**Kick-off memo: 10 t rail cart for workshop bays**

Our dealers keep losing orders from foundries and press shops that move dies, coils and castings between bays. We need an electric flat cart that runs on the customer's floor rails and carries 10 t. Plan for 100 a year.

**Load and deck**
- Loads stand on two lengthwise timber bearers at least 2 m long. Each bearer may carry 60 kN anywhere on the deck, edges included. The load's centre stays within 250 mm of the deck's middle lengthwise and 100 mm across.
- Deck at least 3.2 x 1.8 m, at most 550 mm above the rail top.
- Parking pocket: 4.4 m long. Dealers' cranes lift 5 t.

**Track (given)**
- 24 kg/m rail, 107 mm high, head 51 mm; 1220 mm between heads, each rail laid to 5 mm.
- The two rails carry 36 V AC between them. The drive may take 2 kW.
- Slopes up to 0.5%. Dust and small scrap lie on the rails. Keep 40 mm above the rail top, apart from parts that work at the rail.

**Driving**
- At least 20 m/min laden; it must hold on the slope without power.
- Radio or wired hand control, never both at once. An emergency stop within reach at each end.
- It stops by itself at both ends of the track. If that fails, a laden cart at full speed must still be caught.

**Service and cost**
- Dealers' fitters have hand tools. Whatever wears in the current path is changed with the cart on its track.
- Dealers can sell at about EUR 20,000, so it may cost us EUR 12,000 to build.

We are a steel fabricator with a small machine shop, and we buy castings. No machine here takes a welded frame of this size. Tooling money covers patterns and welding jigs, not dies.

**Design reasoning**

**1. What the wheels and motor must bear**

I allow 4.2 t for the empty cart, so 14.2 t rolls. With the load's centre at its limits, the worst wheel takes 98.1/4 x (1 + 500/2900) x (1 + 200/1271) + 41.2/4 = 44 kN. If the stiff frame stands on only three wheels, one may take up to 77 kN; that case has to be worked out for the track's level.

Rolling resistance at 1% is 1.4 kN and the slope adds 0.7 kN, so steady travel needs 2.1 kN.

**2. Getting a 300 mm wheel under a low deck**

Wheels are 300 mm on the tread. A 250 mm wheel would leave 85 mm between its axle and the 40 mm clearance line, and the ring of the bearing housing alone needs 88 mm. A 350 mm wheel would need a sixth more torque.

On the 35 mm flat of the rail head, contact pressure is 0.418 x √(44,000 x 206,000 / (35 x 150)) = 550 MPa. The cast 42CrMo4 wheels are therefore hardened to about 340 HB.

A rolled I-beam over each wheel, as deep as my girder there, loses. The flange's top stands 320 mm above the rail; 10 mm of air, a 211 mm beam and a 12 mm deck make 553 mm. I use box girders with webs 110 mm apart, and the wheel rises between them. The stack is 150 (axle) + 100 (housing) + 2 (shim) + 25 (seat) + 211 (girder) + 12 (deck) = 500 mm.

**3. A frame from one plate thickness**

The deck is 3600 x 2000 x 12 mm. Ribs and girders leave panels at most 273 mm wide, so a bearer's 30 N/mm gives 30 x 273 / 4 / 24 = 85 MPa. Channels 200 mm high cross between the girders, and outriggers carry the edges. Two of them alone would bear 60 kN at the rim with 30,000 x 295 / (25 x 210² / 6) = 48 MPa.

Girders, ribs and end plates are all 25 mm S235. Even with the whole load at mid-span, a girder sees 57 kN x 2.9 m / 4 = 41 kN·m, or about 19 MPa. Strength would allow thinner plate. One thickness simplifies buying and nesting, and gives M16 threads full depth without bosses. The price is weight.

**4. Truth without machining the frame**

The eight housings at the four wheels each bear on a level and an upright seat. Machining these in the welded frame is ruled out. The seats are finished loose and welded last, pinned to one jig that sets gauge and wheelbase. The jig then guides a magnetic drill for the threads. Shim packs of 0.5 to 3.5 mm take up what the frame springs, and a dowel in each outer housing holds the gauge.

**5. Keeping two live rails apart**

Insulating the housings isn't enough, because the shaft between the driven wheels would join the rails. Each wheel is therefore insulated from its axle by two flanged phenolic laminate bushes and a laminate key. With the keyway at the bottom, 44 kN presses the bushes with 44,000 / (70 x 98 - 20 x 80) = 8.4 MPa. Steel washers squeeze their flanges against the hub, so side thrust only compresses the laminate.

Shoes sliding on the rail would meet every joint and scrap. Instead a 25 x 40 mm carbon brush bears on each wheel's ground inner face. Two brushes share a rail's current. With the caps off, they draw out at the back of their holders, reached from under the end plate.

**6. One motor, two driven wheels**

At 0.4 m/s² the empty cart needs 1.7 kN, plus 0.6 kN for rolling and slope. One wheel grips 41.2/4 x 0.15 = 1.5 kN, and two grip 3.1 kN, so two are driven. A motor at each would double motor, brake and controller. One motor with a cross shaft suits the price.

The motor is a brushed 36 V DC unit of 1.6 kW at 1500 rpm, with speed set by armature voltage and no encoder. Three spur stages, 18:74, 17:77 and 17:52, give 57:1 and 24.8 m/min. At 92% efficiency the pull is 1600 x 0.92 / 0.414 = 3.6 kN, against 2.1 kN needed. The controller's intake limit holds it to 3.0 kN at full speed. A worm unit at 70% would leave only 0.6 kN in hand at rated power.

The shafts lie side by side, so the case reaches only 100 mm below the axle. Peak motor torque is twice rated, about 1070 N·m at the output. Shared by two wheels, it puts 16 x 534,000 / (π x 33³) = 76 MPa on the 38 mm shaft ends, taken under the keyway.

The slow shaft has roller bearings, NJ205, which bear 27 kN at rest. Its pinion alone loads the nearer one with 15.8 kN x 104/141 = 11.7 kN at the peak, gear losses neglected; with the second gear it is 13.3 kN.

Three gear couplings let the wheel units and reducer sit slightly out of line. The two on the floating shaft flex in their outer halves only, so they also centre it.

A spring-applied 16 N·m brake on the motor gives 16 x 57 / 0.15 = 6.1 kN at the treads. In normal use the controller stops the cart first.

**7. The ends of the track**

A roller lever at each end of the cart meets a floor ramp and opens that direction only, so the cart can back off. This happens 280 mm before the buffers meet. Ramping down takes 0.414² / 0.8 = 0.214 m, which leaves 66 mm for delays.

The laden cart holds 14,200 x 0.414² / 2 = 1.2 kJ. If the motor keeps pushing at its 7.1 kN peak, a single rubber buffer sees nearly 1.6 kJ in its 50 mm, which is all it takes. So two meet at each end, one on a floor stand and one on the cart's end plate. Together they take 3.2 kJ in 100 mm, against 1.2 + 7.1 x 0.1 = 1.9 kJ.

**8. Electrics outside, where doors open**

Under the deck, doors would have no room to swing. A cabinet on one end plate adds length but opens from the front. Two aluminium plates lead the switchgear's heat into the end plate, so it needs no vents: at 10 W/m²K, 161 W from rectifier and controller warm the plate's free 0.9 m² by 18 K on average.

A selector admits either the radio receiver or the wired control. Emergency stops sit at both ends and on the cabinet door, in series.

One 35 mm² cable a side enters through the end plate. Motor, brake, resistor and sensor cables run through a flexible conduit, and long runs lie in steel pipes.

**Making, at 100 carts a year**
- Frame plate: laser-cut, with exposed edges broken. Channels and pipes: sawn.
- Housings and caps: sand-cast ductile iron. Gear case and cover: sand-cast iron. Both repay patterns, and need draft and machining stock.
- Gears: 16MnCr5, hobbed, case-hardened, ground in the bore.
- Axles: C45, turned, tempered, ground at the seats.
- Laminate: sawn, turned or milled.
- Cabinet: 2 mm DC01, laser-cut, bent and welded.
- Bought: motor, brake, couplings, bearings, seals, brushes, controls, buffers.

**Assembly and service**
1. Weld the frame upside down on its deck, from the middle outward; seats and hangers go last, on the jig.
2. Build wheel units and reducer on the bench.
3. Shim and bolt the wheel units, hang the reducer on its dowels, then lay in the floating shaft.
4. Fit brushes, switches, sweeper blades, buffers, cabinet and cables.
5. Turn the cart over, hang the cabinet's doors, set the cart on its rails and fill the reducer. The output seals can be renewed without splitting its case.

**Check against the brief**
- 10 t on two bearers: met by calculation; load test to follow.
- Deck 3.6 x 2.0 m, 500 mm high, against 3.2 x 1.8 m and 550 mm: met.
- Length 3.91 m, from door stop to far lugs, in a 4.4 m pocket: met.
- Empty mass 4.2 t, for 5 t cranes: met, though the thick plate costs steel. The frame weighs about 3.4 t and all else 0.5 t, which leaves 0.3 t of the allowance in hand.
- Clearance 49 mm at the limit rollers, against 40 mm: met.
- Track tolerance: met; each flange root has 10 mm of play against 5 mm.
- Speed 24.8 m/min, against 20: met by calculation.
- Holding: met, 6.1 kN against 0.7 kN.
- 2 kW: not yet shown, as the 40 W in hand rest on estimated losses. The intake has to be measured at the rails and the limit trimmed; 1.5 kW would still pull 2.6 kN. The controller's own intake is set to 1.7 kW before the first cart runs, because 110 W in the rectifier, 80 W for the 24 V supply and about 70 W in brushes and cables come on top: 1.96 kW in all. With 3% lost in the controller and 81% efficiency in the motor, 1700 x 0.97 x 0.81 x 0.92 / 0.414 = 3.0 kN of pull is left at full speed, against 2.1 kN.
- One hand control at a time, stops at both ends: met on the cart; the two hand units are still to be chosen.
- Automatic end stop: to be tested; 66 mm is little reserve. If delays use it up, the ramps must start earlier.
- Catching a runaway: to be tested. The buffers have capacity in hand, 3.2 kJ against 1.9 kJ. But they stand 510 mm off the middle, so they also twist the cart on its rails, and the floor must hold the anchors. Their end force on stand, anchors and wheel flanges has to be worked out.
- Scrap: met in layout down to the blades' gap of 6 mm. Whether the treads pass current through finer dirt is to be tested; if not, the blades must go lower. Insulating sweepers go ahead of the wheels at both ends, since one pair would clear the rails in one direction only. The limit switches sit inboard to make room. At the cabinet's end the ramp passes the reducer's screw heads 27 mm off, of which the cart's sideways play takes 22, and stands 6 mm from the buffer's foot. The blade under the cabinet comes out sideways.
- Changing worn current parts on the track: met in layout for the brushes, with a hexagon key and a spanner, to be timed; missed for the wheels, whose treads carry the current too and wear slowly, but need the cart lifted. I see no cheap cure, so I ask you: may a dealer lift the cart with his crane for that?
- EUR 12,000: not costed, which must be done before release. One motor, one plate thickness and no frame machining serve it.
- Still open: an emergency stop skids the empty cart, since 6.1 kN exceeds its 3.1 kN of grip. A 7 N·m brake would give 2.7 kN, but its longer laden stop has to be worked out. The floating shaft's couplings are rated 1000 N·m, so one wheel that took the whole 1070 N·m peak would overload them. They must go up a size, or the motor's limit down from 110 to 100 A.

In the model that follows, the buffers' stands and anchors aren't yet sized for the end force. That, the open points above and your answer on the wheels hold up its release.

design.py (build123d, millimetres) builds the pieces and their assembly, and ends with product, the parts list, where each made piece names the folder of its shop programs. Its other words: bodies: what moves as one, the first standing still; joins: how the copies of a body hold; joints: a tree, each at 0 in the pose drawn; lifts_off: kept on by its weight, or free to be pulled out; stops: copies that meet at the end of a range; couples: gears, screws, belts and cables; followers: pushed along until they touch; springs: their two ends; cables: drawn only; order: each copy with the way it comes from, and how far; show: about six seconds of the product at work; stands: false if it is held, hung or bolted down; mounted: what a wall, door or bench holds; carries: the load of its use; yearly: how many are made in a year; spec: the ratings, loads, sizes and flows of such a product; drives: what moves each axis; tools: tool points with their payload. Part 1 of 5:

FILE: design.py
"""Rail-guided transfer cart, 10 t, fed with 36 V through its running rails."""

import math

from build123d import *


# Track: light rail 24 kg/m, GB/T 11264
RAIL_H, RAIL_HEAD, RAIL_FOOT, RAIL_WEB = 107, 51, 92, 11
RAIL_L = 7500  # one stock length of a track that runs on for up to 70 m
GAUGE = 1220
RAIL_X = (GAUGE + RAIL_HEAD) / 2
FLANGE_PLAY = 10  # from a rail's inner face to the root of the flange, for track laid to 5 either way
RAMP_Y, RAMP_W, RAMP_T, RAMP_FOOT = 3200, 70, 6, 50  # the ramps that trip the limit switches at the track's ends
RAMP_LOW, RAMP_TOP, RAMP_ANGLE, RAMP_FLAT = 145, 190, 12, 340  # the flat outlasts a stop from full speed and the stroke of both buffers
RAMP_SLOPE = (RAMP_TOP - RAMP_LOW) / math.tan(math.radians(RAMP_ANGLE))
RAMP_L = RAMP_SLOPE + RAMP_FLAT
TRAVEL = 1750  # each way, to the buffers; a limit switch opens at 1470, and the cart stands by 1725
BUFFER_X, BUFFER_Z = 510, 370  # one at each end of the track, which meets another on the end plate, beside a girder
BUFFER_D, BUFFER_L, BUFFER_STUD = 125, 100, 35  # each takes 1.6 kJ in 50; the laden cart has 1.2 kJ at full speed, and 1.9 with the motor pushing
STAND_W, STAND_H, STAND_TOE, STAND_HEEL = 130, 420, 80, 480  # the buffer's stand: its post, and its foot before and behind the post's face
GUSSET_L, GUSSET_T, GUSSET_PITCH, GUSSET_TIP = 370, 15, 85, 20
STAND_ANCHOR, STAND_ANCHOR_IN, STAND_ANCHOR_PITCH = 22, 40, 70  # four M20 floor anchors

# Frame
DECK_L, DECK_W, DECK_T, DECK_H = 3600, 2000, 12, 500
DECK_LIP = 15  # over skirts and end plates
PLATE = 25  # all structural plate
EDGE_BREAK = 0.5  # cut edges that a hand meets are ground off at 45 degrees before painting
UNDER = RAIL_H + DECK_H - DECK_T  # the deck's underside
END_Y = DECK_L / 2 - DECK_LIP  # outer face of an end plate
INNER_Y = END_Y - PLATE
SIDE_X = DECK_W / 2 - DECK_LIP  # outer face of a skirt
END_DEPTH, END_FOOT = 308, 705  # end plate: depth, and half its lower edge
SKIRT_H, SKIRT_W, SKIRT_T = 130, 60, 10
WHEEL_D, WHEEL_W, FLANGE_D, FLANGE_W, AXLE_Y = 300, 100, 340, 24, 1450
WHEEL_X = GAUGE / 2 - FLANGE_PLAY - FLANGE_W - 1 + WHEEL_W / 2
AXLE_Z = RAIL_H + WHEEL_D / 2
CLEARANCE = 50
BOX_IN = 110  # between a girder's webs
WEB_OFF = (BOX_IN + PLATE) / 2  # from the wheel's plane to a web's
GIRDER_DEPTH = 388
TOE_FLAT, TOE_L = 20, 100  # the web's gusset behind an upright seat
BOX_END = 1080  # last diaphragm
FLANGE_RECESS = 10  # land for the bottom flange's fillet welds
DOUBLER_FOOT, DOUBLER_TIP, DOUBLER_RISE = 1030, 600, 168  # the doubler's slanted edge
BEAM_H, BEAM_W, BEAM_T = 200, 80, 12  # cross beam channel
BEAM_FIRST, BEAM_PITCH = 260, 500  # backs of the cross beams
BEAM_YS = [BEAM_FIRST + k * BEAM_PITCH for k in range(3)]
BEAM_L = 2 * (WHEEL_X - WEB_OFF) - PLATE
RIB_H = 170
OUTRIGGER_ROOT = 210
LUG_X, LUG_T, LUG_ROOT, LUG_R, LUG_HOLE = 890, 20, 180, 38, 36
LUG_EYE = (70, -78)  # out from the end plate, down from the deck
LUG_RIB_T, LUG_RIB_W, LUG_RIB_L = 10, 45, 50
LUG_RIB_DROPS = (26, 128)
SWEEPER_W, SWEEPER_H, SWEEPER_T, SWEEPER_GAP = 160, 195, 20, 60  # the steel ends well above the live rail
BLADE_H, BLADE_T, BLADE_GAP = 150, 15, 6  # the insulating blade that is bolted to it
BLADE_BOLT_Z, BLADE_BOLT_PITCH, BLADE_SLOT = RAIL_H + 118, 100, (31, 11)  # the blade is set 10 up or down, as treads and blade wear
PIPE_D, PIPE_T, PIPE_X = 35, 4, 455  # cable pipes
PIPE_Z = UNDER - BEAM_H - PIPE_D / 2
MAIN_PIPE_L, STUB_PIPE_L, STUB_PIPE_Y = 2000, 300, 1390
CROSS_PIPE_L, CROSS_PIPE_X, CROSS_PIPE_Z = 500, 100, UNDER - RIB_H - PIPE_D / 2  # under two deck ribs, for the near rail's feed

# Wheel units
BEARING_FIT, ROLLER_FIT, PINION_FIT, JOURNAL_FIT, HUB_FIT = 0.01, 0.02, 0.025, 0.03, 0.04  # shafts over size: k5, m6, p6, n6, and r6 in first gear and couplings
CENTRE_D, SEAT_STOCK = 5, 3  # centre holes; cast stock on a housing's seats
WHEEL_BORE, WHEEL_HUB, WHEEL_RIM, WHEEL_WEB = 90, 140, 240, 36
WHEEL_SEAT, COLLAR_D, JOURNAL_D, SEAL_LAND = 70, 80, 65, 60
BUSH_L, BUSH_FLANGE, BUSH_FLANGE_T = 49, 130, 4
THRUST_D, THRUST_T = 120, 5  # steel washers that squeeze the bushes' flanges against the wheel's hub
BUSH_FIT, SEAT_FIT = 0.08, 0.06  # interference of the laminate bushes, outside and inside
WHEEL_KEY = (20, 22, 80)  # width, height, length
WHEEL_KEY_DEPTH = 7.5
ROLLER_BEARING = (65, 120, 31)  # spherical roller bearing 22213
HOUSING_OFF, HOUSING_W, HOUSING_R = 61, 64, 88  # from the wheel's plane; width; ring
HOUSING_TOP, HOUSING_BACK = 100, 110  # from the axle to the two seats
HOUSING_EAR, EAR_T, HOUSING_HEEL = 150, 26, 42
BEARING_AT, BEARING_FLOAT = 17, 0.3  # in the housing; the outer ring's play to shoulder and cap
WHEEL_SEAL, WHEEL_SEAL_AT, HOUSING_LIP = (80, 100, 10), 4, 88
TOP_BOLT, BACK_BOLT, BOLT_AT = 122, -78, 39  # M16: along the ear, down the heel, across the housing
BACK_BOLT_AT = 46  # across the heel: washer and socket clear the seat's fillet weld of 8
SEAT_HOLE, TAP_RELIEF = 20, 15  # the bolts' play covers the shims' range; a notch in the doubler lets the tap run out
DOWEL_D, DOWEL_L, DOWEL_AT, DOWEL_DEPTH = 12, 30, -60, 15
SEAT_W, TOP_SEAT_L, DOWEL_SLOT = 75, 300, 18
SHIM = 2  # the middle of a pack of 0.5 to 3.5; the seats are welded last, on one jig, and the packs take up what then springs
BACK_SEAT_L = AXLE_Z + HOUSING_TOP + SHIM - RAIL_H - CLEARANCE
SEAT_Y = AXLE_Y - HOUSING_BACK - SHIM - PLATE  # where the girder steps up
NOTCH_DEPTH = UNDER - AXLE_Z - HOUSING_TOP - SHIM - PLATE  # girder's depth over a wheel
CAP_D, CAP_T, CAP_PCD, CAP_BOLTS, CAP_RECESS = 175, 14, 148, 6, 106
CAP_SPIGOT = HOUSING_W - BEARING_AT - ROLLER_BEARING[2] - BEARING_FLOAT
CAP_SEAL, CAP_SEAL_AT, CAP_LIP = (60, 80, 8), 2, 66
NIPPLE_R = 47
JOURNAL_IN = HOUSING_OFF + BEARING_AT  # the bearings' inner faces, from the wheel's plane
JOURNAL_OUT = JOURNAL_IN + ROLLER_BEARING[2]
CLAMP_AT = WHEEL_W / 2 + BUSH_FLANGE_T + THRUST_T
DISC_D, DISC_T = 78, 10
STUB_D, STUB_L, STUB_KEY, STUB_KEY_DEPTH = 38, 60, (10, 8, 50), 5  # coupling seats, keys DIN 6885 A
AXLE_SHOULDER = 142  # from the wheel's plane to the coupling hub
COUPLING_GAP = 6  # between two hubs, either of which may float 3 in the sleeve
COUPLING_L = STUB_L + COUPLING_GAP / 2
COUPLING_HUB, SET_SCREW_AT, CROWN_AT, CROWN_W = 58, 46, 4, 14
COUPLING_TEETH, CROWN_ROOT, CROWN_TIP = 24, 66, 75
SLEEVE_D, SLEEVE_L, SLEEVE_SEAL = 95, 64, (80, 8, 55)  # the seal: across, wide, and its free bore
COUPLING_FLANGE, RIGID_FLANGE_T, FLEX_FLANGE_T = 130, 12, 14  # the floating shaft's couplings flex in their outer halves only, which so centre it
COUPLING_PCD, COUPLING_SCREWS, COUPLING_SPIGOT = 112, 6, (80, 2)
COUPLING_X = WHEEL_X - AXLE_SHOULDER - COUPLING_L  # middles of the two outer couplings

# Reducer: z along the shafts from the split, x from the output toward the motor
STAGES = [(2, 18, 74), (2, 17, 77), (3, 17, 52)]  # module, pinion, wheel; from the motor on
BACKLASH = 0.08  # a gear
SLOW_AT = STAGES[2][0] * sum(STAGES[2][1:]) / 2
FAST_AT = SLOW_AT + STAGES[1][0] * sum(STAGES[1][1:]) / 2
MOTOR_AT = FAST_AT + STAGES[0][0] * sum(STAGES[0][1:]) / 2
RATIO = math.prod(wheel / pinion for _, pinion, wheel in STAGES)
FIRST_GEAR, SECOND_GEAR, OUTPUT_GEAR = (-57, -37), (-31, 1), (11, 56)  # from z, to z
MOTOR_PINION, FAST_PINION, SLOW_PINION = (-59, -35), (-37, 3), (9, 58)
MOTOR_SHAFT, FAST_SEAT, SLOW_SEAT, OUTPUT_SEAT = 16, 28, 35, 45
SLOW_FIT, OUTPUT_FIT = 0.06, 0.08  # seats over size, t6 and u6: they grip their gears against the reversing torque
MOTOR_KEY, FAST_KEY, SLOW_KEY, OUTPUT_KEY = (5, 5, 20), (8, 7, 18), (10, 8, 28), (14, 9, 40)
KEY_DEPTH = {5: 3, 8: 4, 10: 5, 14: 5.5}  # in the shaft, by the key's width, DIN 6885
FAST_BEARING, SLOW_BEARING, OUTPUT_BEARING = (20, 47, 14), (25, 52, 15), (40, 80, 18)  # 6204, NJ205, 6208
SLOW_RACE, SLOW_RIB = 31.5, 3  # the slow shaft's rollers bear 27 kN at rest, against 12.3 kN at the motor's peak
OUTPUT_SEAL, OUTPUT_SEAL_AT, OUTPUT_LIP, OUTPUT_SHOULDER = (50, 72, 8), 86, 66, 100  # the seals go in from outside, against the lip
SEAL_LEAD, SEAL_LEAD_L, SLEEVE_FIT = 46.4, 5, 0.02  # each runs on a hard sleeve, with the lead-in of DIN 3760, and so passes the keyway untouched
CASE_FROM, CASE_TO, CASE_H, CASE_CORNER = -115, 390, 200, 30
CASE_WALL, CASE_DEEP, CASE_FLOOR = 9, 63, 14  # the gears' tips clear the cast walls and bosses by 8
CASE_BACK = CASE_DEEP + CASE_FLOOR
OUTPUT_BOSS, LAY_BOSS = (104, 96), (72, 89)  # diameter, height over the split
CASE_SCREWS = [(x, y) for x in (-60, 52, 150, 245, 335) for y in (-88, 88)]
CASE_DOWELS = [(-103, 0), (378, 0)]
CASE_DOWEL_SLOT = (12, 10.04)  # in the cover, in line with both dowels: the first locates it, the second only keeps it from turning
CASE_BOSS, CASE_SPOT, SCREW_SPOT_D = 22, 75, 18  # inner bosses; the screws' seats over the split, and across
CASE_EARS, CASE_EAR_W, CASE_EAR_TOP, CASE_EAR_T = (0, 280), 140, 138, 22
HANGER_BOLT_PITCH, HANGER_BOLT_Y = 90, 121
HANGER_FOOT = CASE_H / 2 + 3
HANGER_SHIM = 3  # the middle of a pack of 0 to 6 on each hanger, which centres the couplings and squares the output shaft
MOTOR_PAD, MOTOR_FACE, MOTOR_SPIGOT, MOTOR_SCREW_PITCH = 164, 95, 95, 130
# oil drain, level, and filler with breather; the oil stands 16 under the shafts, where every bearing's lowest rollers and the output seals dip
PLUGS = [(290, -75), (340, -9), (300, 45)]
PLUG_RING = 1.5
MOTOR_D, MOTOR_L, MOTOR_FLANGE_T = 160, 305, 14
REDUCER_X = COUPLING_X - COUPLING_L - OUTPUT_SHOULDER
HANGER_X = REDUCER_X + HANGER_SHIM + PLATE / 2
RIB_X = HANGER_X + PLATE
MID_COUPLING_X = REDUCER_X - OUTPUT_SHOULDER - COUPLING_L
FLOATING_BODY = MID_COUPLING_X + COUPLING_X - 2 * COUPLING_L  # between its shoulders
FLOATING_D = 45
MOTOR_WATTS, MOTOR_RPM, GEAR_EFFICIENCY = 1600, 1500, 0.92

# Brushes: each bears on the inner face of its wheel's rim, where it is seen and reached from under the end plate.
# x runs inboard from that face, z up
BRUSH, BRUSH_R = (50, 40, 25), 144  # length, width, height; from the axle
HOLDER_GAP, HOLDER_L, HOLDER_W, HOLDER_H = 6, 88, 50, 34
HOLDER_FOOT_T, HOLDER_SCREW_AT, HOLDER_SCREW_PITCH = 8, 52, 70
HOLDER_CAP_W, HOLDER_CAP_T, HOLDER_CAP_PITCH, HOLDER_FLANGE = 72, 6, 60, 12
HOLDER_BOSS, HOLDER_STUD = 10, 20  # M8: two lugs, a washer and a nut take 15.4
HOLDER_BACK = HOLDER_GAP + HOLDER_L
TERMINAL_AT = HOLDER_BACK + HOLDER_CAP_T + HOLDER_BOSS
TERMINAL_T, TERMINAL_W, TERMINAL_L, TERMINAL_D, TERMINAL_BORE = 3.5, 17, 42, 12.5, 8.2  # cable lug DIN 46235, 35 mm2
LINK_D, MOTOR_CABLE_D, SIGNAL_D = 11, 8, 4  # cables of 35 and 16 mm2, and control cables
FEED_LEAN = 20  # the feeds' lugs lean toward the end plate
BRUSH_SPRING_D, BRUSH_SPRING_WIRE, BRUSH_SPRING_FREE = 24, 1.5, 100  # long and soft, so that it still presses a worn brush
BRUSH_SPRING_L = HOLDER_BACK - BRUSH[0]
INSULATOR_T, BRUSH_BLOCK_FROM, BRUSH_BLOCK_L, BRUSH_BLOCK_W = 25, -46, 185, 40  # from the brush toward the end plate
BLOCK_SCREW_AT, BLOCK_SCREW_PITCH = 102, 44
SHELF_T, BRUSH_SHELF_FROM = 15, 66
BRUSH_SHELF_L = INNER_Y - AXLE_Y - BRUSH_R - BRUSH_SHELF_FROM
BRUSH_BLOCK_Z = HOLDER_H / 2 + HOLDER_FOOT_T

# Limit switches with roller levers, one at each end, inboard of the sweepers; the front one's ramp passes between reducer and buffer stand
LIMIT_XS, PIVOT_Y, PIVOT_Z = (334, 330), -1790, RAIL_H + 152
LIMIT_W, LIMIT_L, LIMIT_AXIS, LIMIT_GLAND = 40, 130, 18, 18  # body; its shaft under the mounting face
LIMIT_HOLES = [(x, y) for x in (-15, 15) for y in (40, 100)]  # 30 x 60, EN 50041
ARM_OFF, ARM_T, ARM_L, ARM_LEAN, ARM_SWING, ARM_SHAFT = 55, 5, 95, 35, 45, 10  # it switches after 15 degrees, and the ramp turns it 27
ARM_REACH = (-ARM_L * math.sin(math.radians(ARM_LEAN)), -ARM_L * math.cos(math.radians(ARM_LEAN)))
ROLLER_D, ROLLER_W, ROLLER_OFF = 50, 20, 5
RAMP_OFF = ARM_OFF + ROLLER_OFF + ROLLER_W / 2  # the roller runs in the ramp's middle, with 25 to spare each way for the 22 that it may wander
ROLLER_SHELF_FROM, ROLLER_SHELF_L, ROLLER_SHELF_T = -END_Y - PIVOT_Y, 108, 10

# Fittings on the end plates
STOP_X, STOP_Z, STOP_WINDOW, STOP_SILL_W = 385, RAIL_H + 385, (72, 66), 62
STOP_BRACKET_IN, STOP_BRACKET_DEEP, STOP_BRACKET_H, STOP_BRACKET_L, STOP_SCREW_PITCH = 80, 20, 76, 140, 116
STOP_DEPTHS = (STOP_BRACKET_DEEP, 0)  # the front stop is sunk, beside the door's; the rear one stands 14 proud for the palm
PANEL_HOLE = 22.3  # IEC 60947-5-1 control hole
CONDUIT_D, CONDUIT_BORE, GLAND_HOLE, GLAND_HEAD, GLAND_THREAD, GLAND_SOCKET = 34.5, 29, 40.5, 14, 33, 10
CONDUIT_Z = PIPE_Z  # in line with the middle cable pipe
GLAND_FLANGE, GLAND_COLLAR = 56, (72, 5, 54)  # the rubber collar round the end plate's fitting: across, thick, and its free bore
TUBE_X, TUBE_Z, TUBE_L, TUBE_H, TUBE_OUT, TUBE_T = 203, RAIL_H + 232, 56, 90, 80, 6  # the blue bracket
TUBE_BOLT_PITCH, PLUG_BOX = 64, (40, 44, 24)
SLIDER_X, SLIDER_Z, SLIDER_W, SLIDER_H, SLIDER_T = 193, RAIL_H + 164, 42, 166, 4
SLIDER_SLOT_PITCH, SLIDER_SLOT_L, SLIDER_SLOT_AT = 20, 134, 89
SLIDER_FOOT_L, SLIDER_FOOT_W, SLIDER_FOOT_X = 100, 32, 25
SLIDER_BOLTS = [(-SLIDER_SLOT_PITCH / 2, 25), (SLIDER_SLOT_PITCH / 2, -25)]  # from the slider's middle and the tube's
SENSOR, SENSOR_SCREW_PITCH, SENSOR_OUT = (70, 18, 10), 54, 21
RESISTOR, RESISTOR_AT, RESISTOR_SCREW_PITCH = (165, 60, 30), (150, RAIL_H + 375), 150  # behind the front plate, which cools it

# Cabinet: u across, v up, w out from the end plate
CAB_X, CAB_Z, CAB_W, CAB_H, CAB_D = -455, RAIL_H + 315, 640, 335, 180
SHEET, BEND_R, SEAM_GAP = 2, 2, 0.5
CAB_MARGIN, MULLION, MULLION_BAR = 36, 44, (5, 20, 330)  # the lock's cam catches 12 behind the mullion
CAB_CONDUIT = (-75, 90)  # v, w
FEED_V, FEED_PITCH, FEED_HOLE = 142, 40, 22  # the two feeds come in through end plate and back wall, over the breaker
FEED_GLAND_D, FEED_GLAND_H, FEED_GLAND_THREAD = 20, 27, 9  # M20 x 1.5
FEED_BUSH_BORE, FEED_BUSH_HEAD, FEED_BUSH_THREAD = 15.5, (25, 3.5), 11  # screwed into the same hole from inside the cabinet
DOOR_W, DOOR_H, DOOR_D, DOOR_GAP, DOOR_OFF = 299, 295, 11, 2, 3
DOOR_U = (DOOR_W + DOOR_GAP) / 2
DOOR_FACE = CAB_D + DOOR_OFF + DOOR_D
DOOR_LIP = (20, 250)
DOOR_PEG, PEG_GAP = (5, 20, 24), 2  # it reaches under the opening's top edge, so that a shut door can't be lifted off
GASKET_W = 10  # the foam inside each door
LOOM_PITCH, LOOM_CLIP = 5, (28, 14, 8)  # the door's four cables
HINGE_V, DOOR_SWING = 115, 154
CONTROL_V, CONTROL_FIRST, CONTROL_PITCH = 68, -229, 58
CONTROL_US = [CONTROL_FIRST + k * CONTROL_PITCH for k in range(4)]  # stop, start, emergency stop, selector
LOCK_AT = (45, 15)
MOUNT_U, MOUNT_W, MOUNT_H, MOUNT_T, MOUNT_BOLTS = 153, 250, 244, 12, (224, 220)  # they lead the switchgear's heat into the end plate
MOUNT_FACE = SHEET + MOUNT_T
CAB_BOLTS = [(s * MOUNT_U + a * MOUNT_BOLTS[0] / 2, b * MOUNT_BOLTS[1] / 2) for s in (1, -1) for a in (-1, 1) for b in (-1, 1)]
SOCKET_AT, SOUNDER_AT, AERIAL_AT = (-240, 110), (-150, 120), (-51, 108)  # u, w in the floor
# switchgear: its middle on the mounting plate and the pitch of its two screws
BREAKER_AT, RECTIFIER_AT, CONTACTOR_AT, FUSE_AT, PRECHARGE_AT = (72, 62), (72, -68), (5, 25), (14, -75), (2, 104)
CONTROLLER_AT, RECEIVER_AT, BOARD_AT = (0, -57), (90, 45), (-30, 52)
CAPACITOR_ATS, CAPACITOR_D, CAPACITOR_H, CAPACITOR_PITCH, CAPACITOR_STUD = [(-75, -47), (-75, 47)], 90, 145, 32, 8
CLAMP_PITCH, CLAMP_ANGLE, FUSE_SCREW_PITCH, PRECHARGE_SCREW_PITCH, BREAKER_POLE = 106, 45, 64, 62, 27
GEAR_SCREW_PITCH, CONTROLLER_SCREW_PITCH, GEAR_FOOT, STUD_TOP = 98, 178, 4, 62
DIN_RAIL_L, DIN_RAIL_H, DIN_SCREW_PITCH = 70, 7.5, 54  # top-hat rail 35 x 7.5, EN 60715
RECTIFIER_SCREW_PITCH, RECTIFIER_FOOT, RECTIFIER_TOP = 80, 6, 33
BOARD, BOARD_T, BOARD_HOLES, STANDOFF_L = (180, 90), 1.6, (85, 80, 3, 2), 10  # holes: pitches and counts
HEADER_ROW, HEADER_H = 37, 9  # the board's plugs stand in two rows
HEADERS = {
    **{name: (x, HEADER_ROW) for name, x in (("stop button", -70), ("start button", -55), ("door stop", -40), ("selector", -22), ("receiver", 20),
        ("contactor", 50), ("supply", 68))},
    **{name: (x, -HEADER_ROW) for name, x in (("controller", -64), ("pendant", -32), ("sounder", -11.5), ("brake", 11), ("position", 24.5),
        ("rear limit", 38), ("front limit", 50), ("rear stop", 62), ("front stop", 74))},
}

UP = (Align.CENTER, Align.CENTER, Align.MIN)
DOWN = (Align.CENTER, Align.CENTER, Align.MAX)


# Sketches that several pieces share


def half_section(points):
    """A turned outline of (radius, z) points, to revolve about Z."""
    with BuildSketch(Plane.XZ) as section:
        with BuildLine():
            Polyline(*points, close=True)
        make_face()
    return section.sketch


def outline(points):
    with BuildSketch() as flat:
        with BuildLine():
            Polyline(*points, close=True)
        make_face()
    return flat.sketch


def both_sides(points):
    """An outline's right half, and its mirror image."""
    return [*points, *[(-x, y) for x, y in reversed(points)]]


def shaft_outline(start, steps, lead=1):
    """(radius, z) of a shaft of (diameter, to z) steps, with a chamfer on each outer corner and a centre in each end."""
    points, z = [], start
    sizes = [0, *[d for d, _ in steps], 0]
    for k, (d, to) in enumerate(steps):
        before, after = (min(lead, (d - other) / 4) for other in (sizes[k], sizes[k + 2]))
        points += [(d / 2 - before, z), (d / 2, z + before)] if before > 0 else [(d / 2, z)]
        points += [(d / 2, to - after), (d / 2 - after, to)] if after > 0 else [(d / 2, to)]
        z = to
    deep = CENTRE_D / 2 / math.tan(math.radians(30))
    return [(0, start + deep), (CENTRE_D / 2, start), *points, (CENTRE_D / 2, z), (0, z - deep)]


def ring_outline(bore, outside, low, high, lead=0.5):
    a, b = bore / 2, outside / 2
    return [(a, low + lead), (a + lead, low), (b - lead, low), (b, low + lead), (b, high - lead), (b - lead, high), (a + lead, high),
        (a, high - lead)]


def shaft_keyway(key, d, at, depth):
    """The floor of a closed keyway on a shaft's +X side."""
    with BuildSketch(Plane((d / 2 - depth, 0, at), x_dir=(0, 0, 1), z_dir=(1, 0, 0))) as floor:
        SlotOverall(key[2], key[0])
    return floor.sketch


def hub_keyway(key, bore):
    """How far a hub's keyway reaches from the axis, DIN 6885."""
    return bore / 2 - KEY_DEPTH[key[0]] + key[1] + 0.3


def tooth_outline(module, teeth, z):
    """Involute spur teeth of 20 degrees, one centred on +X."""
    pitch = module * teeth / 2
    base, tip, root = pitch * math.cos(math.radians(20)), pitch + module, pitch - 1.25 * module
    involute = lambda r: math.tan(a := math.acos(min(base / r, 1))) - a
    half = lambda r: (math.pi * module / 2 - BACKLASH) / (2 * pitch) + involute(pitch) - involute(r)
    foot = max(base, root)
    radii = [foot + (tip - foot) * (k / 4) ** 1.5 for k in range(5)]
    at = lambda r, a: Vector(r * math.cos(a), r * math.sin(a), z)
    edges = []
    for k in range(teeth):
        a, b = (2 * math.pi * j / teeth for j in (k, k + 1))
        edges += [Edge.make_spline([at(r, a + side * half(r)) for r in radii]) for side in (-1, 1)]
        edges.append(Edge.make_three_point_arc(at(tip, a - half(tip)), at(tip, a), at(tip, a + half(tip))))
        edges.append(Edge.make_three_point_arc(at(root, a + half(foot)), at(root, (a + b) / 2), at(root, b - half(foot))))
        if foot > root:
            edges += [Edge.make_line(at(root, a + side * half(foot)), at(foot, a + side * half(foot))) for side in (-1, 1)]
    return Face(Wire(edges))


def drilled(d, depth):
    """Half the section of a blind hole that goes down from z = 0 and ends in the drill's point."""
    return [(0, 0), (d / 2, 0), (d / 2, -depth), (0, -depth - 0.3 * d)]


def blind_hole(d, depth):
    with BuildPart() as hole:
        revolve(half_section(drilled(d, depth)))
    return hole.part


PITCH = {3: 0.5, 4: 0.7, 5: 0.8, 6: 1, 8: 1.25, 10: 1.5, 12: 1.75, 16: 2}
TAP_DRILL = {3: 2.5, 4: 3.3, 5: 4.2, 6: 5, 8: 6.8, 10: 8.5, 12: 10.2, 16: 14}


def tapped_hole(d, depth):
    """A blind thread down from z = 0, drilled two pitches deeper."""
    with BuildPart() as hole:
        revolve(half_section([(0, 0), (d / 2, 0), (d / 2, -depth), (TAP_DRILL[d] / 2, -depth), *drilled(TAP_DRILL[d], depth + 2 * PITCH[d])[2:]]))
    return hole.part


# The welded frame. Plates lie about z = 0, and an upright plate's y = 0 is the deck's underside.


def cut_edges(plate):
    """The rims of a plate's two faces."""
    return plate.faces().filter_by(Plane.XY).edges()


def make_deck():
    with BuildPart() as deck:
        with BuildSketch():
            RectangleRounded(DECK_W, DECK_L, 10)
        extrude(amount=DECK_T / 2, both=True)
        chamfer(cut_edges(deck), EDGE_BREAK)
    return deck.part


STOP_SCREWS = [(STOP_X + s * STOP_SCREW_PITCH / 2, STOP_Z - UNDER) for s in (-1, 1)]
STOP_THREAD = 14
CAB_HOLES = [(CAB_X + u, CAB_Z + v - UNDER) for u, v in CAB_BOLTS]
TUBE_HOLES = [(TUBE_X, TUBE_Z + s * TUBE_BOLT_PITCH / 2 - UNDER) for s in (-1, 1)]
SENSOR_CABLE_HOLE = 10
FEED_US = [MOUNT_U + BREAKER_AT[0] + s * FEED_PITCH / 2 for s in (1, -1)]
FEED_HOLES = [(CAB_X + u, CAB_Z + FEED_V - UNDER) for u in FEED_US]
RESISTOR_SCREWS = [(RESISTOR_AT[0] + s * RESISTOR_SCREW_PITCH / 2, RESISTOR_AT[1] - UNDER) for s in (-1, 1)]


def make_rear_plate():
    with BuildPart() as plate:
        extrude(outline(both_sides([(SIDE_X, 0), (SIDE_X, -SKIRT_H), (END_FOOT, -END_DEPTH)])), amount=PLATE / 2, both=True)
        with BuildSketch():
            with Locations((STOP_X, STOP_Z - UNDER)):
                RectangleRounded(*STOP_WINDOW, 4)
        extrude(amount=PLATE, both=True, mode=Mode.SUBTRACT)
        chamfer(cut_edges(plate).filter_by_position(Axis.Y, -END_DEPTH, -EDGE_BREAK), EDGE_BREAK)  # all but the seam under the deck
        screw_hole = tapped_hole(6, STOP_THREAD)
        with Locations(*[Location((x, y, -PLATE / 2), (180, 0, 0)) for x, y in STOP_SCREWS]):
            add(screw_hole, mode=Mode.SUBTRACT)  # for the stop bracket
        with Locations((BUFFER_X, BUFFER_Z - UNDER)):
            Hole(12 / 2)  # M12 for the buffer
    return plate.part


def make_front_plate():
    with BuildPart() as plate:
        add(make_rear_plate())
        with Locations((0, CONDUIT_Z - UNDER)):
            Hole(GLAND_HOLE / 2)
        with Locations(*CAB_HOLES):
            Hole(8 / 2)  # M8 for the cabinet
        with Locations(*FEED_HOLES):
            Hole(FEED_GLAND_D / 2)  # M20 x 1.5 for the feeds' glands
        with Locations(*TUBE_HOLES):
            Hole(6.6 / 2)
        with Locations((TUBE_X, TUBE_Z - UNDER)):
            Hole(SENSOR_CABLE_HOLE / 2)
        screw_hole = tapped_hole(5, STOP_THREAD)
        with Locations(*[Location((x, y, -PLATE / 2), (180, 0, 0)) for x, y in RESISTOR_SCREWS]):
            add(screw_hole, mode=Mode.SUBTRACT)  # for the brake resistor
    return plate.part


def channel(h, w, t):
    """A channel's section: its back on y = 0, its flanges toward +y."""
    return outline(both_sides([(h / 2, 0), (h / 2, w), (h / 2 - t, w), (h / 2 - t, t)]))


def make_skirt():
    with BuildPart() as skirt:
        extrude(channel(SKIRT_H, SKIRT_W, SKIRT_T), amount=INNER_Y, both=True)
    return skirt.part


def make_cross_beam():
    with BuildPart() as beam:
        extrude(channel(BEAM_H, BEAM_W, BEAM_T), amount=BEAM_L / 2, both=True)
    return beam.part


def make_girder_web():
    toe = RAIL_H + CLEARANCE - UNDER
    with BuildPart() as web:
        edge = [(INNER_Y, 0), (INNER_Y, -NOTCH_DEPTH), (SEAT_Y, -NOTCH_DEPTH), (SEAT_Y, toe), (SEAT_Y - TOE_FLAT, toe),
            (SEAT_Y - TOE_L, -GIRDER_DEPTH)]
        extrude(outline(both_sides(edge)), amount=PLATE / 2, both=True)
        chamfer(cut_edges(web).filter_by_position(Axis.Y, toe, -GIRDER_DEPTH), EDGE_BREAK)  # the lower edge, between the seats
    return web.part


def make_doubler():
    with BuildPart() as doubler:
        edge = [(DOUBLER_TIP, 0), (INNER_Y, 0), (INNER_Y, -NOTCH_DEPTH), (SEAT_Y, -NOTCH_DEPTH), (SEAT_Y, -GIRDER_DEPTH),
            (DOUBLER_FOOT, -GIRDER_DEPTH), (DOUBLER_TIP, DOUBLER_RISE - GIRDER_DEPTH)]
        extrude(outline(edge), amount=PLATE / 2, both=True)
        free = cut_edges(doubler).filter_by_position(Axis.X, 0, INNER_Y - EDGE_BREAK).filter_by_position(Axis.Y, -GIRDER_DEPTH, -EDGE_BREAK)
        chamfer(free, EDGE_BREAK)  # all but the seams at deck and end plate
        with Locations((AXLE_Y + TOP_BOLT, -NOTCH_DEPTH)):
            Hole(TAP_RELIEF)
    return doubler.part


def make_top_flange():
    with BuildPart() as flange:
        Box(2 * INNER_Y, BOX_IN, PLATE)
    return flange.part


def make_bottom_flange():
    with BuildPart() as flange:
        Box(2 * BOX_END + PLATE, BOX_IN, PLATE)
    return flange.part


DIAPHRAGM_H = GIRDER_DEPTH - FLANGE_RECESS - 2 * PLATE


def make_diaphragm():
    with BuildPart() as diaphragm:
        with BuildSketch() as flat:
            Rectangle(BOX_IN, DIAPHRAGM_H)
            chamfer(flat.vertices(), 15)  # clears the flange welds and vents the box
        extrude(amount=PLATE / 2, both=True)
    return diaphragm.part


def make_middle_rib():
    with BuildPart() as rib:
        extrude(outline(both_sides([(BEAM_FIRST, 0), (BEAM_FIRST, -RIB_H)])), amount=PLATE / 2, both=True)
    return rib.part


def make_deck_rib():
    """From the back of one cross beam, x = 0, to the next; its nose enters the channel."""
    with BuildPart() as rib:
        edge = [(BEAM_T, -RIB_H), (BEAM_PITCH, -RIB_H), (BEAM_PITCH, 0), (BEAM_W, 0), (BEAM_W, -BEAM_T), (BEAM_T, -BEAM_T)]
        extrude(outline(edge), amount=PLATE / 2, both=True)
    return rib.part


def outrigger(root):
    """From the girder at x = root into the skirt's channel."""
    mouth, back, low = SIDE_X - SKIRT_W, SIDE_X - SKIRT_T, SKIRT_T - SKIRT_H
    with BuildPart() as rib:
        edge = [(root, 0), (root, -OUTRIGGER_ROOT), (mouth, low), (back, low), (back, -SKIRT_T), (mouth, -SKIRT_T), (mouth, 0)]
        extrude(outline([(x - root, y) for x, y in edge]), amount=PLATE / 2, both=True)
    return rib.part


GIRDER_FACE = WHEEL_X + WEB_OFF + PLATE / 2


def make_long_outrigger():
    return outrigger(GIRDER_FACE)


def make_short_outrigger():
    return outrigger(GIRDER_FACE + PLATE)


SEAT_BOLT_Y = HOUSING_OFF + BOLT_AT - (BOX_IN + SEAT_W) / 2  # off a seat's middle, away from the wheel
TOP_SEAT_BOLT = (AXLE_Y - SEAT_Y + TOP_BOLT, SEAT_BOLT_Y)
TOP_SEAT_DOWEL = (AXLE_Y - SEAT_Y + DOWEL_AT, SEAT_BOLT_Y)
BACK_SEAT_BOLT = (HOUSING_TOP + SHIM - BACK_BOLT, SEAT_BOLT_Y + BACK_BOLT_AT - BOLT_AT)


def make_top_seat():
    with BuildPart() as seat:
        Box(TOP_SEAT_L, SEAT_W, PLATE, align=(Align.MIN, Align.CENTER, Align.CENTER))
        with Locations(TOP_SEAT_BOLT):
            Hole(16 / 2)  # M16
        with BuildSketch():
            with Locations(TOP_SEAT_DOWEL):
                SlotOverall(DOWEL_SLOT, DOWEL_D + 0.2)  # takes the jig's pin, and then an outer housing's dowel
        extrude(amount=PLATE, both=True, mode=Mode.SUBTRACT)
    return seat.part


def make_back_seat():
    with BuildPart() as seat:
        Box(BACK_SEAT_L, SEAT_W, PLATE, align=(Align.MIN, Align.CENTER, Align.CENTER))
        with Locations(BACK_SEAT_BOLT):
            Hole(SEAT_HOLE / 2)
    return seat.part


def shim(start, end, width, thickness, reach, slots):
    """It slides in over its bolts: each (x, width) slot opens at y = 0 and reaches to the bolts' line."""
    with BuildPart() as leaf:
        with BuildSketch():
            with Locations(((start + end) / 2, width / 2)):
                RectangleRounded(end - start, width, 2)
            for x, slot in slots:
                with Locations((x, 0)):
                    SlotCenterToCenter(2 * reach, slot, rotation=90, mode=Mode.SUBTRACT)
        extrude(amount=thickness / 2, both=True)
    return leaf.part


def make_top_shim():
    return shim(2 - HOUSING_BACK, HOUSING_EAR, HOUSING_W, SHIM, BOLT_AT, [(TOP_BOLT, SEAT_HOLE), (DOWEL_AT, DOWEL_D + 2)])


def make_back_shim():
    return shim(-HOUSING_TOP, HOUSING_TOP - 2, HOUSING_W, SHIM, BACK_BOLT_AT, [(BACK_BOLT, SEAT_HOLE)])


def make_hanger_shim():
    slots = [(k * HANGER_BOLT_PITCH / 2, 13.5) for k in (-1, 0, 1)]
    return shim(-CASE_EAR_W / 2, CASE_EAR_W / 2, CASE_EAR_TOP - HANGER_FOOT, HANGER_SHIM, HANGER_BOLT_Y - HANGER_FOOT, slots)


HANGER_DOWEL = (0, AXLE_Z + HANGER_BOLT_Y - UNDER)
HANGER_HOLES = [(s * HANGER_BOLT_PITCH / 2, HANGER_DOWEL[1]) for s in (-1, 1)]


def make_hanger():
    """The reducer hangs on its dowel while the bolts go in."""
    with BuildPart() as hanger:
        Box(CASE_EAR_W, UNDER - AXLE_Z - HANGER_FOOT, PLATE, align=(Align.CENTER, Align.MAX, Align.CENTER))
        with Locations(*HANGER_HOLES):
            Hole(12 / 2)  # M12
        add(Location((*HANGER_DOWEL, -PLATE / 2), (180, 0, 0)) * blind_hole(DOWEL_D, DOWEL_DEPTH), mode=Mode.SUBTRACT)
    return hanger.part


BLOCK_SCREWS = [(BLOCK_SCREW_AT + s * BLOCK_SCREW_PITCH / 2, 0) for s in (-1, 1)]


def make_brush_shelf():
    with BuildPart() as shelf:
        with Locations((BRUSH_SHELF_FROM, 0)):
            Box(BRUSH_SHELF_L, BRUSH_BLOCK_W, SHELF_T, align=(Align.MIN, Align.CENTER, Align.CENTER))
        with Locations(*BLOCK_SCREWS):
            Hole(8 / 2)  # M8
    return shelf.part


def make_roller_shelf():
    """It laps under the end plate's edge and carries a limit switch."""
    with BuildPart() as shelf:
        with Locations((0, ROLLER_SHELF_FROM)):
            Box(LIMIT_W + 10, ROLLER_SHELF_L, ROLLER_SHELF_T, align=(Align.CENTER, Align.MIN, Align.CENTER))
        with Locations(*LIMIT_HOLES):
            Hole(5 / 2)  # M5
    return shelf.part


def make_lug():
    x, y = LUG_EYE
    touch = lambda root, side: math.atan2(root - y, -x) - side * math.acos(LUG_R / math.hypot(x, root - y))
    top, low = ((x + LUG_R * math.cos(a), y + LUG_R * math.sin(a)) for a in (touch(0, 1), touch(-LUG_ROOT, -1)))
    with BuildPart() as lug:
        with BuildSketch():
            with BuildLine():
                Polyline(top, (0, 0), (0, -LUG_ROOT), low)
                ThreePointArc(low, (x + LUG_R, y), top)
            make_face()
        extrude(amount=LUG_T / 2, both=True)
        with Locations(LUG_EYE):
            Hole(LUG_HOLE / 2)
    return lug.part


def make_lug_rib():
    with BuildPart() as rib:
        extrude(outline([(0, 0), (LUG_RIB_W, 0), (LUG_RIB_W, 8), (6, LUG_RIB_L), (0, LUG_RIB_L)]), amount=LUG_RIB_T / 2, both=True)
    return rib.part


SWEEPER_HOLES = [(s * BLADE_BOLT_PITCH / 2, BLADE_BOLT_Z - RAIL_H - SWEEPER_GAP - SWEEPER_H / 2) for s in (-1, 1)]
BLADE_SLOTS = [(BLADE_BOLT_Z - RAIL_H - BLADE_GAP, s * BLADE_BOLT_PITCH / 2) for s in (-1, 1)]


def make_rail_sweeper():
    with BuildPart() as sweeper:
        with BuildSketch():
            RectangleRounded(SWEEPER_W, SWEEPER_H, 5)
        extrude(amount=SWEEPER_T / 2, both=True)
        with Locations(*SWEEPER_HOLES):
            Hole(10 / 2)  # M10
    return sweeper.part


def make_sweeper_blade():
    """Its lower edge is x = 0."""
    with BuildPart() as blade:
        Box(BLADE_H, SWEEPER_W, BLADE_T, align=(Align.MIN, Align.CENTER, Align.MIN))
        with BuildSketch():
            with Locations(*BLADE_SLOTS):
                SlotOverall(*BLADE_SLOT)
        extrude(amount=BLADE_T, mode=Mode.SUBTRACT)
    return blade.part


def pipe(length):
    with BuildPart() as tube:
        Cylinder(PIPE_D / 2, length)
        Hole(PIPE_D / 2 - PIPE_T)
    return tube.part


def make_main_pipe():
    return pipe(MAIN_PIPE_L)


def make_cross_pipe():
    return pipe(CROSS_PIPE_L)


def make_stub_pipe():
    return pipe(STUB_PIPE_L)


# Wheel units: z runs outward along the axle, from the wheel's plane

WHEEL_KEYWAY = WHEEL_SEAT / 2 - WHEEL_KEY_DEPTH + WHEEL_KEY[1] + 0.5
TREAD = [  # flange and tread, from the inner face to the outer
    (FLANGE_D / 2 - 4, -WHEEL_W / 2), (FLANGE_D / 2, 4 - WHEEL_W / 2), (FLANGE_D / 2, FLANGE_W - 6 - WHEEL_W / 2),
    (FLANGE_D / 2 - 3, FLANGE_W - 3 - WHEEL_W / 2),
    (WHEEL_D / 2 + 2, FLANGE_W - 1 - WHEEL_W / 2), (WHEEL_D / 2, FLANGE_W + 1 - WHEEL_W / 2), (WHEEL_D / 2, WHEEL_W / 2 - 3),
    (WHEEL_D / 2 - 3, WHEEL_W / 2)]
WHEEL_SECTION = [(WHEEL_BORE / 2, 1 - WHEEL_W / 2), (WHEEL_BORE / 2 + 1, -WHEEL_W / 2), *TREAD, (WHEEL_BORE / 2 + 1, WHEEL_W / 2),
    (WHEEL_BORE / 2, WHEEL_W / 2 - 1)]


def wheel_dish(side, over=0):
    """The cast hollow between hub and rim on one side, with its draft and fillets."""
    mouth, floor, draft = side * (WHEEL_W / 2 + over), side * WHEEL_WEB / 2, 0.125
    hub, rim, lean = WHEEL_HUB / 2, WHEEL_RIM / 2, draft * (WHEEL_W - WHEEL_WEB) / 2
    with BuildSketch(Plane.XZ) as dish:
        with BuildLine():
            Polyline((hub - draft * over, mouth), (hub + lean, floor), (rim - lean, floor), (rim + draft * over, mouth), close=True)
        make_face()
        fillet(dish.vertices().group_by(Axis.Y)[0 if side > 0 else -1], 12)
    return dish.sketch


def make_wheel():
    with BuildPart() as wheel:
        revolve(half_section(WHEEL_SECTION))
        for side in (1, -1):
            revolve(wheel_dish(side), mode=Mode.SUBTRACT)
        Box(WHEEL_KEYWAY, WHEEL_KEY[0], WHEEL_W, align=(Align.MIN, Align.CENTER, Align.CENTER), mode=Mode.SUBTRACT)
    return wheel.part


AXLE_STEPS = [(COLLAR_D, -CLAMP_AT), (WHEEL_SEAT + SEAT_FIT, CLAMP_AT - 1), (JOURNAL_D + JOURNAL_FIT, JOURNAL_OUT - 1)]
IDLE_AXLE = shaft_outline(-JOURNAL_OUT - 2, [(JOURNAL_D + JOURNAL_FIT, -JOURNAL_IN), *AXLE_STEPS])
DRIVE_AXLE = shaft_outline(-AXLE_SHOULDER - STUB_L, [(STUB_D + HUB_FIT, -AXLE_SHOULDER), (SEAL_LAND, -JOURNAL_OUT - 2),
    (JOURNAL_D + JOURNAL_FIT, -JOURNAL_IN), *AXLE_STEPS])
AXLE_THREAD = 24
AXLE_KEY_AT = -AXLE_SHOULDER - STUB_L / 2


def axle(section):
    with BuildPart() as shaft:
        revolve(half_section(section))
        extrude(shaft_keyway(WHEEL_KEY, WHEEL_SEAT, 0, WHEEL_KEY_DEPTH), amount=WHEEL_KEY[1], mode=Mode.SUBTRACT)
        add(Pos(0, 0, section[-2][1]) * tapped_hole(10, AXLE_THREAD), mode=Mode.SUBTRACT)
    return shaft.part


def make_idle_axle():
    return axle(IDLE_AXLE)


def make_drive_axle():
    with BuildPart() as shaft:
        add(axle(DRIVE_AXLE))
        extrude(shaft_keyway(STUB_KEY, STUB_D, AXLE_KEY_AT, STUB_KEY_DEPTH), amount=STUB_KEY[1], mode=Mode.SUBTRACT)
    return shaft.part


BUSH = [(WHEEL_SEAT / 2, 0.5 - BUSH_FLANGE_T), (WHEEL_SEAT / 2 + 0.5, -BUSH_FLANGE_T), (BUSH_FLANGE / 2, -BUSH_FLANGE_T), (BUSH_FLANGE / 2, 0),
((WHEEL_BORE + BUSH_FIT) / 2, 0),
        ((WHEEL_BORE + BUSH_FIT) / 2, BUSH_L - 1), ((WHEEL_BORE + BUSH_FIT) / 2 - 1, BUSH_L), (WHEEL_SEAT / 2 + 0.5, BUSH_L),
            (WHEEL_SEAT / 2, BUSH_L - 0.5)]
BUSH_SLOT = (WHEEL_KEY[0] + 0.2, 0, WHEEL_KEY[2] + 1)
INSULATING_KEY = (WHEEL_KEY[0] - 0.04, WHEEL_KEY[1], WHEEL_KEY[2] - 0.2)


def make_insulating_bush():
    with BuildPart() as bush:
        revolve(half_section(BUSH))
        extrude(shaft_keyway(BUSH_SLOT, WHEEL_SEAT, WHEEL_W / 2, WHEEL_KEY_DEPTH), amount=WHEEL_KEY[1], mode=Mode.SUBTRACT)
    return bush.part


def make_insulating_key():
    with BuildPart() as key:
        with BuildSketch():
            SlotOverall(INSULATING_KEY[2], INSULATING_KEY[0])
        extrude(amount=INSULATING_KEY[1])
    return key.part


AXLE_SPACER = ring_outline(JOURNAL_D + 0.1, COLLAR_D, 0, JOURNAL_IN - CLAMP_AT, 1)
END_DISC = ring_outline(11, DISC_D, 0, DISC_T)


def make_axle_spacer():
    with BuildPart() as spacer:
        revolve(half_section(AXLE_SPACER))
    return spacer.part


def make_thrust_washer():
    with BuildPart() as ring:
        Cylinder(THRUST_D / 2, THRUST_T, align=UP)
        Hole(WHEEL_SEAT / 2 + 0.2)
    return ring.part


def make_end_disc():
    with BuildPart() as disc:
        revolve(half_section(END_DISC))
    return disc.part


HOUSING_SHOULDER = BEARING_AT - BEARING_FLOAT
HOUSING_BORE = [(HOUSING_LIP / 2, 0), (HOUSING_LIP / 2, WHEEL_SEAL_AT), (WHEEL_SEAL[1] / 2, WHEEL_SEAL_AT), (WHEEL_SEAL[1] / 2, HOUSING_SHOULDER - 1),
(WHEEL_SEAL[1] / 2 + 1, HOUSING_SHOULDER),
    (ROLLER_BEARING[1] / 2, HOUSING_SHOULDER), (ROLLER_BEARING[1] / 2, HOUSING_W - 1), (ROLLER_BEARING[1] / 2 + 1, HOUSING_W)]
CAP_THREAD, HEEL_THREAD, EAR_SPOT = 20, 30, 36


def housing_outline(hand):
    """Ring, ear and heel as cast, at the parting; the ear points to +x on the right-hand housing."""
    top, back = HOUSING_TOP + SEAT_STOCK, -HOUSING_BACK - SEAT_STOCK
    with BuildSketch(Plane.XY.offset(HOUSING_W / 2)) as flat:
        with BuildLine():
            corners = [(HOUSING_EAR, top), (back, top), (back, -HOUSING_TOP), (HOUSING_HEEL - HOUSING_BACK, -HOUSING_TOP),
                       (HOUSING_HEEL - HOUSING_BACK, 0), (0, 0), (0, HOUSING_TOP - EAR_T - 2), (HOUSING_EAR, HOUSING_TOP - EAR_T - 2)]
            Polyline(*[(hand * x, y) for x, y in corners][::hand], close=True)
        make_face()
        Circle(HOUSING_R)
        fillet([v for v in flat.vertices() if abs(math.hypot(v.X, v.Y) - HOUSING_R) < 0.01 and abs(v.Y) > 1], 8)
    return flat.sketch

def housing(hand):
    with BuildPart() as block:
        extrude(housing_outline(hand), amount=HOUSING_W / 2, both=True, taper=1)  # cast with draft both ways
        with Locations((-hand * HOUSING_BACK, HOUSING_TOP)):  # the two seats are machined square
            Box(300, 300, HOUSING_W, align=(Align.MIN if hand > 0 else Align.MAX, Align.MAX, Align.MIN), mode=Mode.INTERSECT)
        revolve(half_section([(0, 0), *HOUSING_BORE, (0, HOUSING_W)]), mode=Mode.SUBTRACT)
        cap_thread = tapped_hole(10, CAP_THREAD)
        with Locations((0, 0, HOUSING_W)):
            with PolarLocations(CAP_PCD / 2, CAP_BOLTS):
                add(cap_thread, mode=Mode.SUBTRACT)
        with Locations(Location((hand * TOP_BOLT, HOUSING_TOP - EAR_T, BOLT_AT), (90, 0, 0))):
            Cylinder(SEAT_HOLE / 2, EAR_T, align=DOWN, mode=Mode.SUBTRACT)
            Cylinder(EAR_SPOT / 2, 5, align=UP, mode=Mode.SUBTRACT)
        add(Location((hand * DOWEL_AT, HOUSING_TOP, BOLT_AT), (-90, 0, 0)) * blind_hole(DOWEL_D, DOWEL_DEPTH), mode=Mode.SUBTRACT)
        add(Location((-hand * HOUSING_BACK, BACK_BOLT, BACK_BOLT_AT), (0, -90 * hand, 0)) * tapped_hole(16, HEEL_THREAD), mode=Mode.SUBTRACT)
    return block.part


def make_right_housing():
    return housing(1)


def make_left_housing():
    with BuildPart() as block:
        mirror(housing(1), about=Plane.YZ)
    return block.part


SPIGOT_R = ROLLER_BEARING[1] / 2 - 0.03
CAP_OUTSIDE = [(CAP_RECESS / 2, -CAP_SPIGOT), (SPIGOT_R - 1, -CAP_SPIGOT), (SPIGOT_R, 1 - CAP_SPIGOT), (SPIGOT_R, 0), (CAP_D / 2, 0),
    (CAP_D / 2, CAP_T - 2), (CAP_D / 2 - 2, CAP_T)]
CLOSED_CAP = [*CAP_OUTSIDE, (0, CAP_T), (0, 6), (CAP_RECESS / 2 - 4, 6), (CAP_RECESS / 2 - 1, 3)]  # hollow as cast
OPEN_CAP = [*CAP_OUTSIDE, (CAP_LIP / 2, CAP_T), (CAP_LIP / 2, CAP_SEAL_AT + CAP_SEAL[2]), (CAP_SEAL[1] / 2, CAP_SEAL_AT + CAP_SEAL[2]),
    (CAP_SEAL[1] / 2, 1), (CAP_SEAL[1] / 2 + 1, 0), (CAP_RECESS / 2, 0)]


def cap(section):
    with BuildPart() as lid:
        revolve(half_section(section))
        with PolarLocations(CAP_PCD / 2, CAP_BOLTS):
            Hole(11 / 2)
        with Locations((0, NIPPLE_R)):
            Hole(6 / 2)  # M6 for the grease nipple
    return lid.part


def make_closed_cap():
    return cap(CLOSED_CAP)


def make_open_cap():
    return cap(OPEN_CAP)


FLOATING_SHAFT = shaft_outline(-FLOATING_BODY / 2 - STUB_L,
    [(STUB_D + HUB_FIT, -FLOATING_BODY / 2), (FLOATING_D, FLOATING_BODY / 2), (STUB_D + HUB_FIT, FLOATING_BODY / 2 + STUB_L)])
FLOATING_KEY_AT = (FLOATING_BODY + STUB_L) / 2


def make_floating_shaft():
    with BuildPart() as shaft:
        revolve(half_section(FLOATING_SHAFT))
        for end in (1, -1):
            extrude(shaft_keyway(STUB_KEY, STUB_D, end * FLOATING_KEY_AT, STUB_KEY_DEPTH), amount=STUB_KEY[1], mode=Mode.SUBTRACT)
    return shaft.part


# Reducer. Both halves are built with their split face on z = 0 and their back up; the case is fitted turned over about x.

LAY_BORES = [(SLOW_AT, SLOW_BEARING), (FAST_AT, FAST_BEARING)]
END_FLOAT, RELIEF, CASE_DOWEL_D, CASE_DOWEL_L, CASE_THREAD = 0.4, 2, 10, 24, 20
CASE_DOWEL_DEPTH = CASE_DOWEL_L / 2 + 2
OUTPUT_FLOOR = CASE_DEEP + OUTPUT_BEARING[2] + END_FLOAT / 2
OUTPUT_BORE = [(OUTPUT_BEARING[1] / 2 + 1, CASE_DEEP), (OUTPUT_BEARING[1] / 2, CASE_DEEP + 1), (OUTPUT_BEARING[1] / 2, OUTPUT_FLOOR),
    (OUTPUT_LIP / 2, OUTPUT_FLOOR), (OUTPUT_LIP / 2, OUTPUT_SEAL_AT), (OUTPUT_SEAL[1] / 2, OUTPUT_SEAL_AT), (OUTPUT_SEAL[1] / 2, OUTPUT_BOSS[1] - 1),
    (OUTPUT_SEAL[1] / 2 + 1, OUTPUT_BOSS[1])]
MOTOR_SCREWS = [(MOTOR_AT + a * MOTOR_SCREW_PITCH / 2, b * MOTOR_SCREW_PITCH / 2) for a in (-1, 1) for b in (-1, 1)]
EAR_BOLTS = [(x + s * HANGER_BOLT_PITCH / 2, -HANGER_BOLT_Y) for x in CASE_EARS for s in (-1, 1)]
EAR_DOWELS = [(x, -HANGER_BOLT_Y) for x in CASE_EARS]
CASE_SPOT_D, CORE_DRAFT, CAST_R = 26, 1.5, 3
CASE_MIDDLE = ((CASE_FROM + CASE_TO) / 2, 0)


def lay_bore(bearing):
    r, floor = bearing[1] / 2, CASE_DEEP + bearing[2] + END_FLOAT / 2
    return [(r + 1, CASE_DEEP), (r, CASE_DEEP + 1), (r, floor), (r - 4, floor), (r - 4, floor + RELIEF)]


def case_room():
    """The inside at the split, with the bosses of screws and dowels."""
    with BuildSketch() as room:
        with Locations(CASE_MIDDLE):
            RectangleRounded(CASE_TO - CASE_FROM - 2 * CASE_WALL, CASE_H - 2 * CASE_WALL, CASE_CORNER - CASE_WALL)
        for x, y in CASE_SCREWS + CASE_DOWELS:
            with Locations(Location((x, y), math.copysign(90, y) if y else 0 if x > 0 else 180) * Pos(CASE_WALL, 0)):
                SlotCenterToCenter(2 * CASE_WALL, CASE_BOSS, mode=Mode.SUBTRACT)
        offset(amount=-2 * CAST_R)
        offset(amount=2 * CAST_R)  # rounds the corners beside the bosses
    return room.sketch


def case_hollow():
    with BuildPart() as hollow:
        extrude(case_room(), amount=CASE_DEEP, taper=CORE_DRAFT)
        fillet(hollow.faces().sort_by(Axis.Z)[-1].edges(), CAST_R)
    return hollow.part


def case_blank():
    """What the two castings share: a drafted tub with bosses for screws and bearings."""
    with BuildPart() as tub:
        with BuildSketch():
            with Locations(CASE_MIDDLE):
                RectangleRounded(CASE_TO - CASE_FROM, CASE_H, CASE_CORNER)
        extrude(amount=CASE_BACK, taper=1)
        fillet(tub.edges().group_by(Axis.Z)[-1], 5)
        add(case_hollow(), mode=Mode.SUBTRACT)
        for x, (d, top) in [(0, OUTPUT_BOSS), (SLOW_AT, LAY_BOSS), (FAST_AT, LAY_BOSS)]:
            with Locations((x, 0, CASE_BACK)):
                Cone(d / 2 + 2, d / 2, top - CASE_BACK, align=UP)
        fillet([e for e in tub.edges().filter_by(GeomType.CIRCLE).filter_by_position(Axis.Z, CASE_BACK, CASE_BACK) if e.is_closed], CAST_R)
    return tub.part


def case_casting():
    with BuildPart() as case:
        add(case_blank())
        with BuildSketch(Plane.XY.offset(CASE_BACK)):
            with Locations((MOTOR_AT, 0)):
                RectangleRounded(MOTOR_PAD, MOTOR_PAD, 17)
        extrude(amount=MOTOR_FACE - CASE_BACK, taper=2)
        with BuildSketch():
            with Locations(*[(x, CASE_WALL / 2 - CASE_H / 2) for x in CASE_EARS]):
                Rectangle(CASE_EAR_W, CASE_EAR_TOP - (CASE_H - CASE_WALL) / 2, align=(Align.CENTER, Align.MAX))
        extrude(amount=CASE_EAR_T + 2, taper=2)
    return case.part


def bearing_bores(dowels):
    with BuildPart() as bores:
        revolve(half_section([(0, CASE_DEEP), *OUTPUT_BORE, (0, OUTPUT_BOSS[1])]))
        for x, bearing in LAY_BORES:
            section = lay_bore(bearing)
            revolve(Pos(x, 0) * half_section([(0, CASE_DEEP), *section, (0, section[-1][1])]), Axis((x, 0, 0), (0, 0, 1)))
        dowel_hole = blind_hole(CASE_DOWEL_D, CASE_DOWEL_DEPTH)
        with Locations(*[Location(at, (180, 0, 0)) for at in dowels]):
            add(dowel_hole)
    return bores.part


def make_gear_case():
    with BuildPart() as case:
        add(case_casting())
        add(bearing_bores(CASE_DOWELS), mode=Mode.SUBTRACT)
        with Locations((MOTOR_AT, 0, CASE_DEEP)):
            Cylinder(MOTOR_SPIGOT / 2, MOTOR_FACE, align=UP, mode=Mode.SUBTRACT)
        thread = tapped_hole(10, CASE_THREAD)
        with Locations(*[Location(at, (180, 0, 0)) for at in CASE_SCREWS], *[Location((x, y, MOTOR_FACE)) for x, y in MOTOR_SCREWS]):
            add(thread, mode=Mode.SUBTRACT)
        with Locations(*[(x, y, CASE_EAR_T) for x, y in EAR_BOLTS]):
            Cylinder(13.5 / 2, CASE_EAR_T, align=DOWN, mode=Mode.SUBTRACT)
            Cylinder(CASE_SPOT_D / 2, 5, align=UP, mode=Mode.SUBTRACT)
        with Locations(*EAR_DOWELS):
            Hole(DOWEL_D / 2 + 0.25, 2 * CASE_EAR_T)
    return case.part
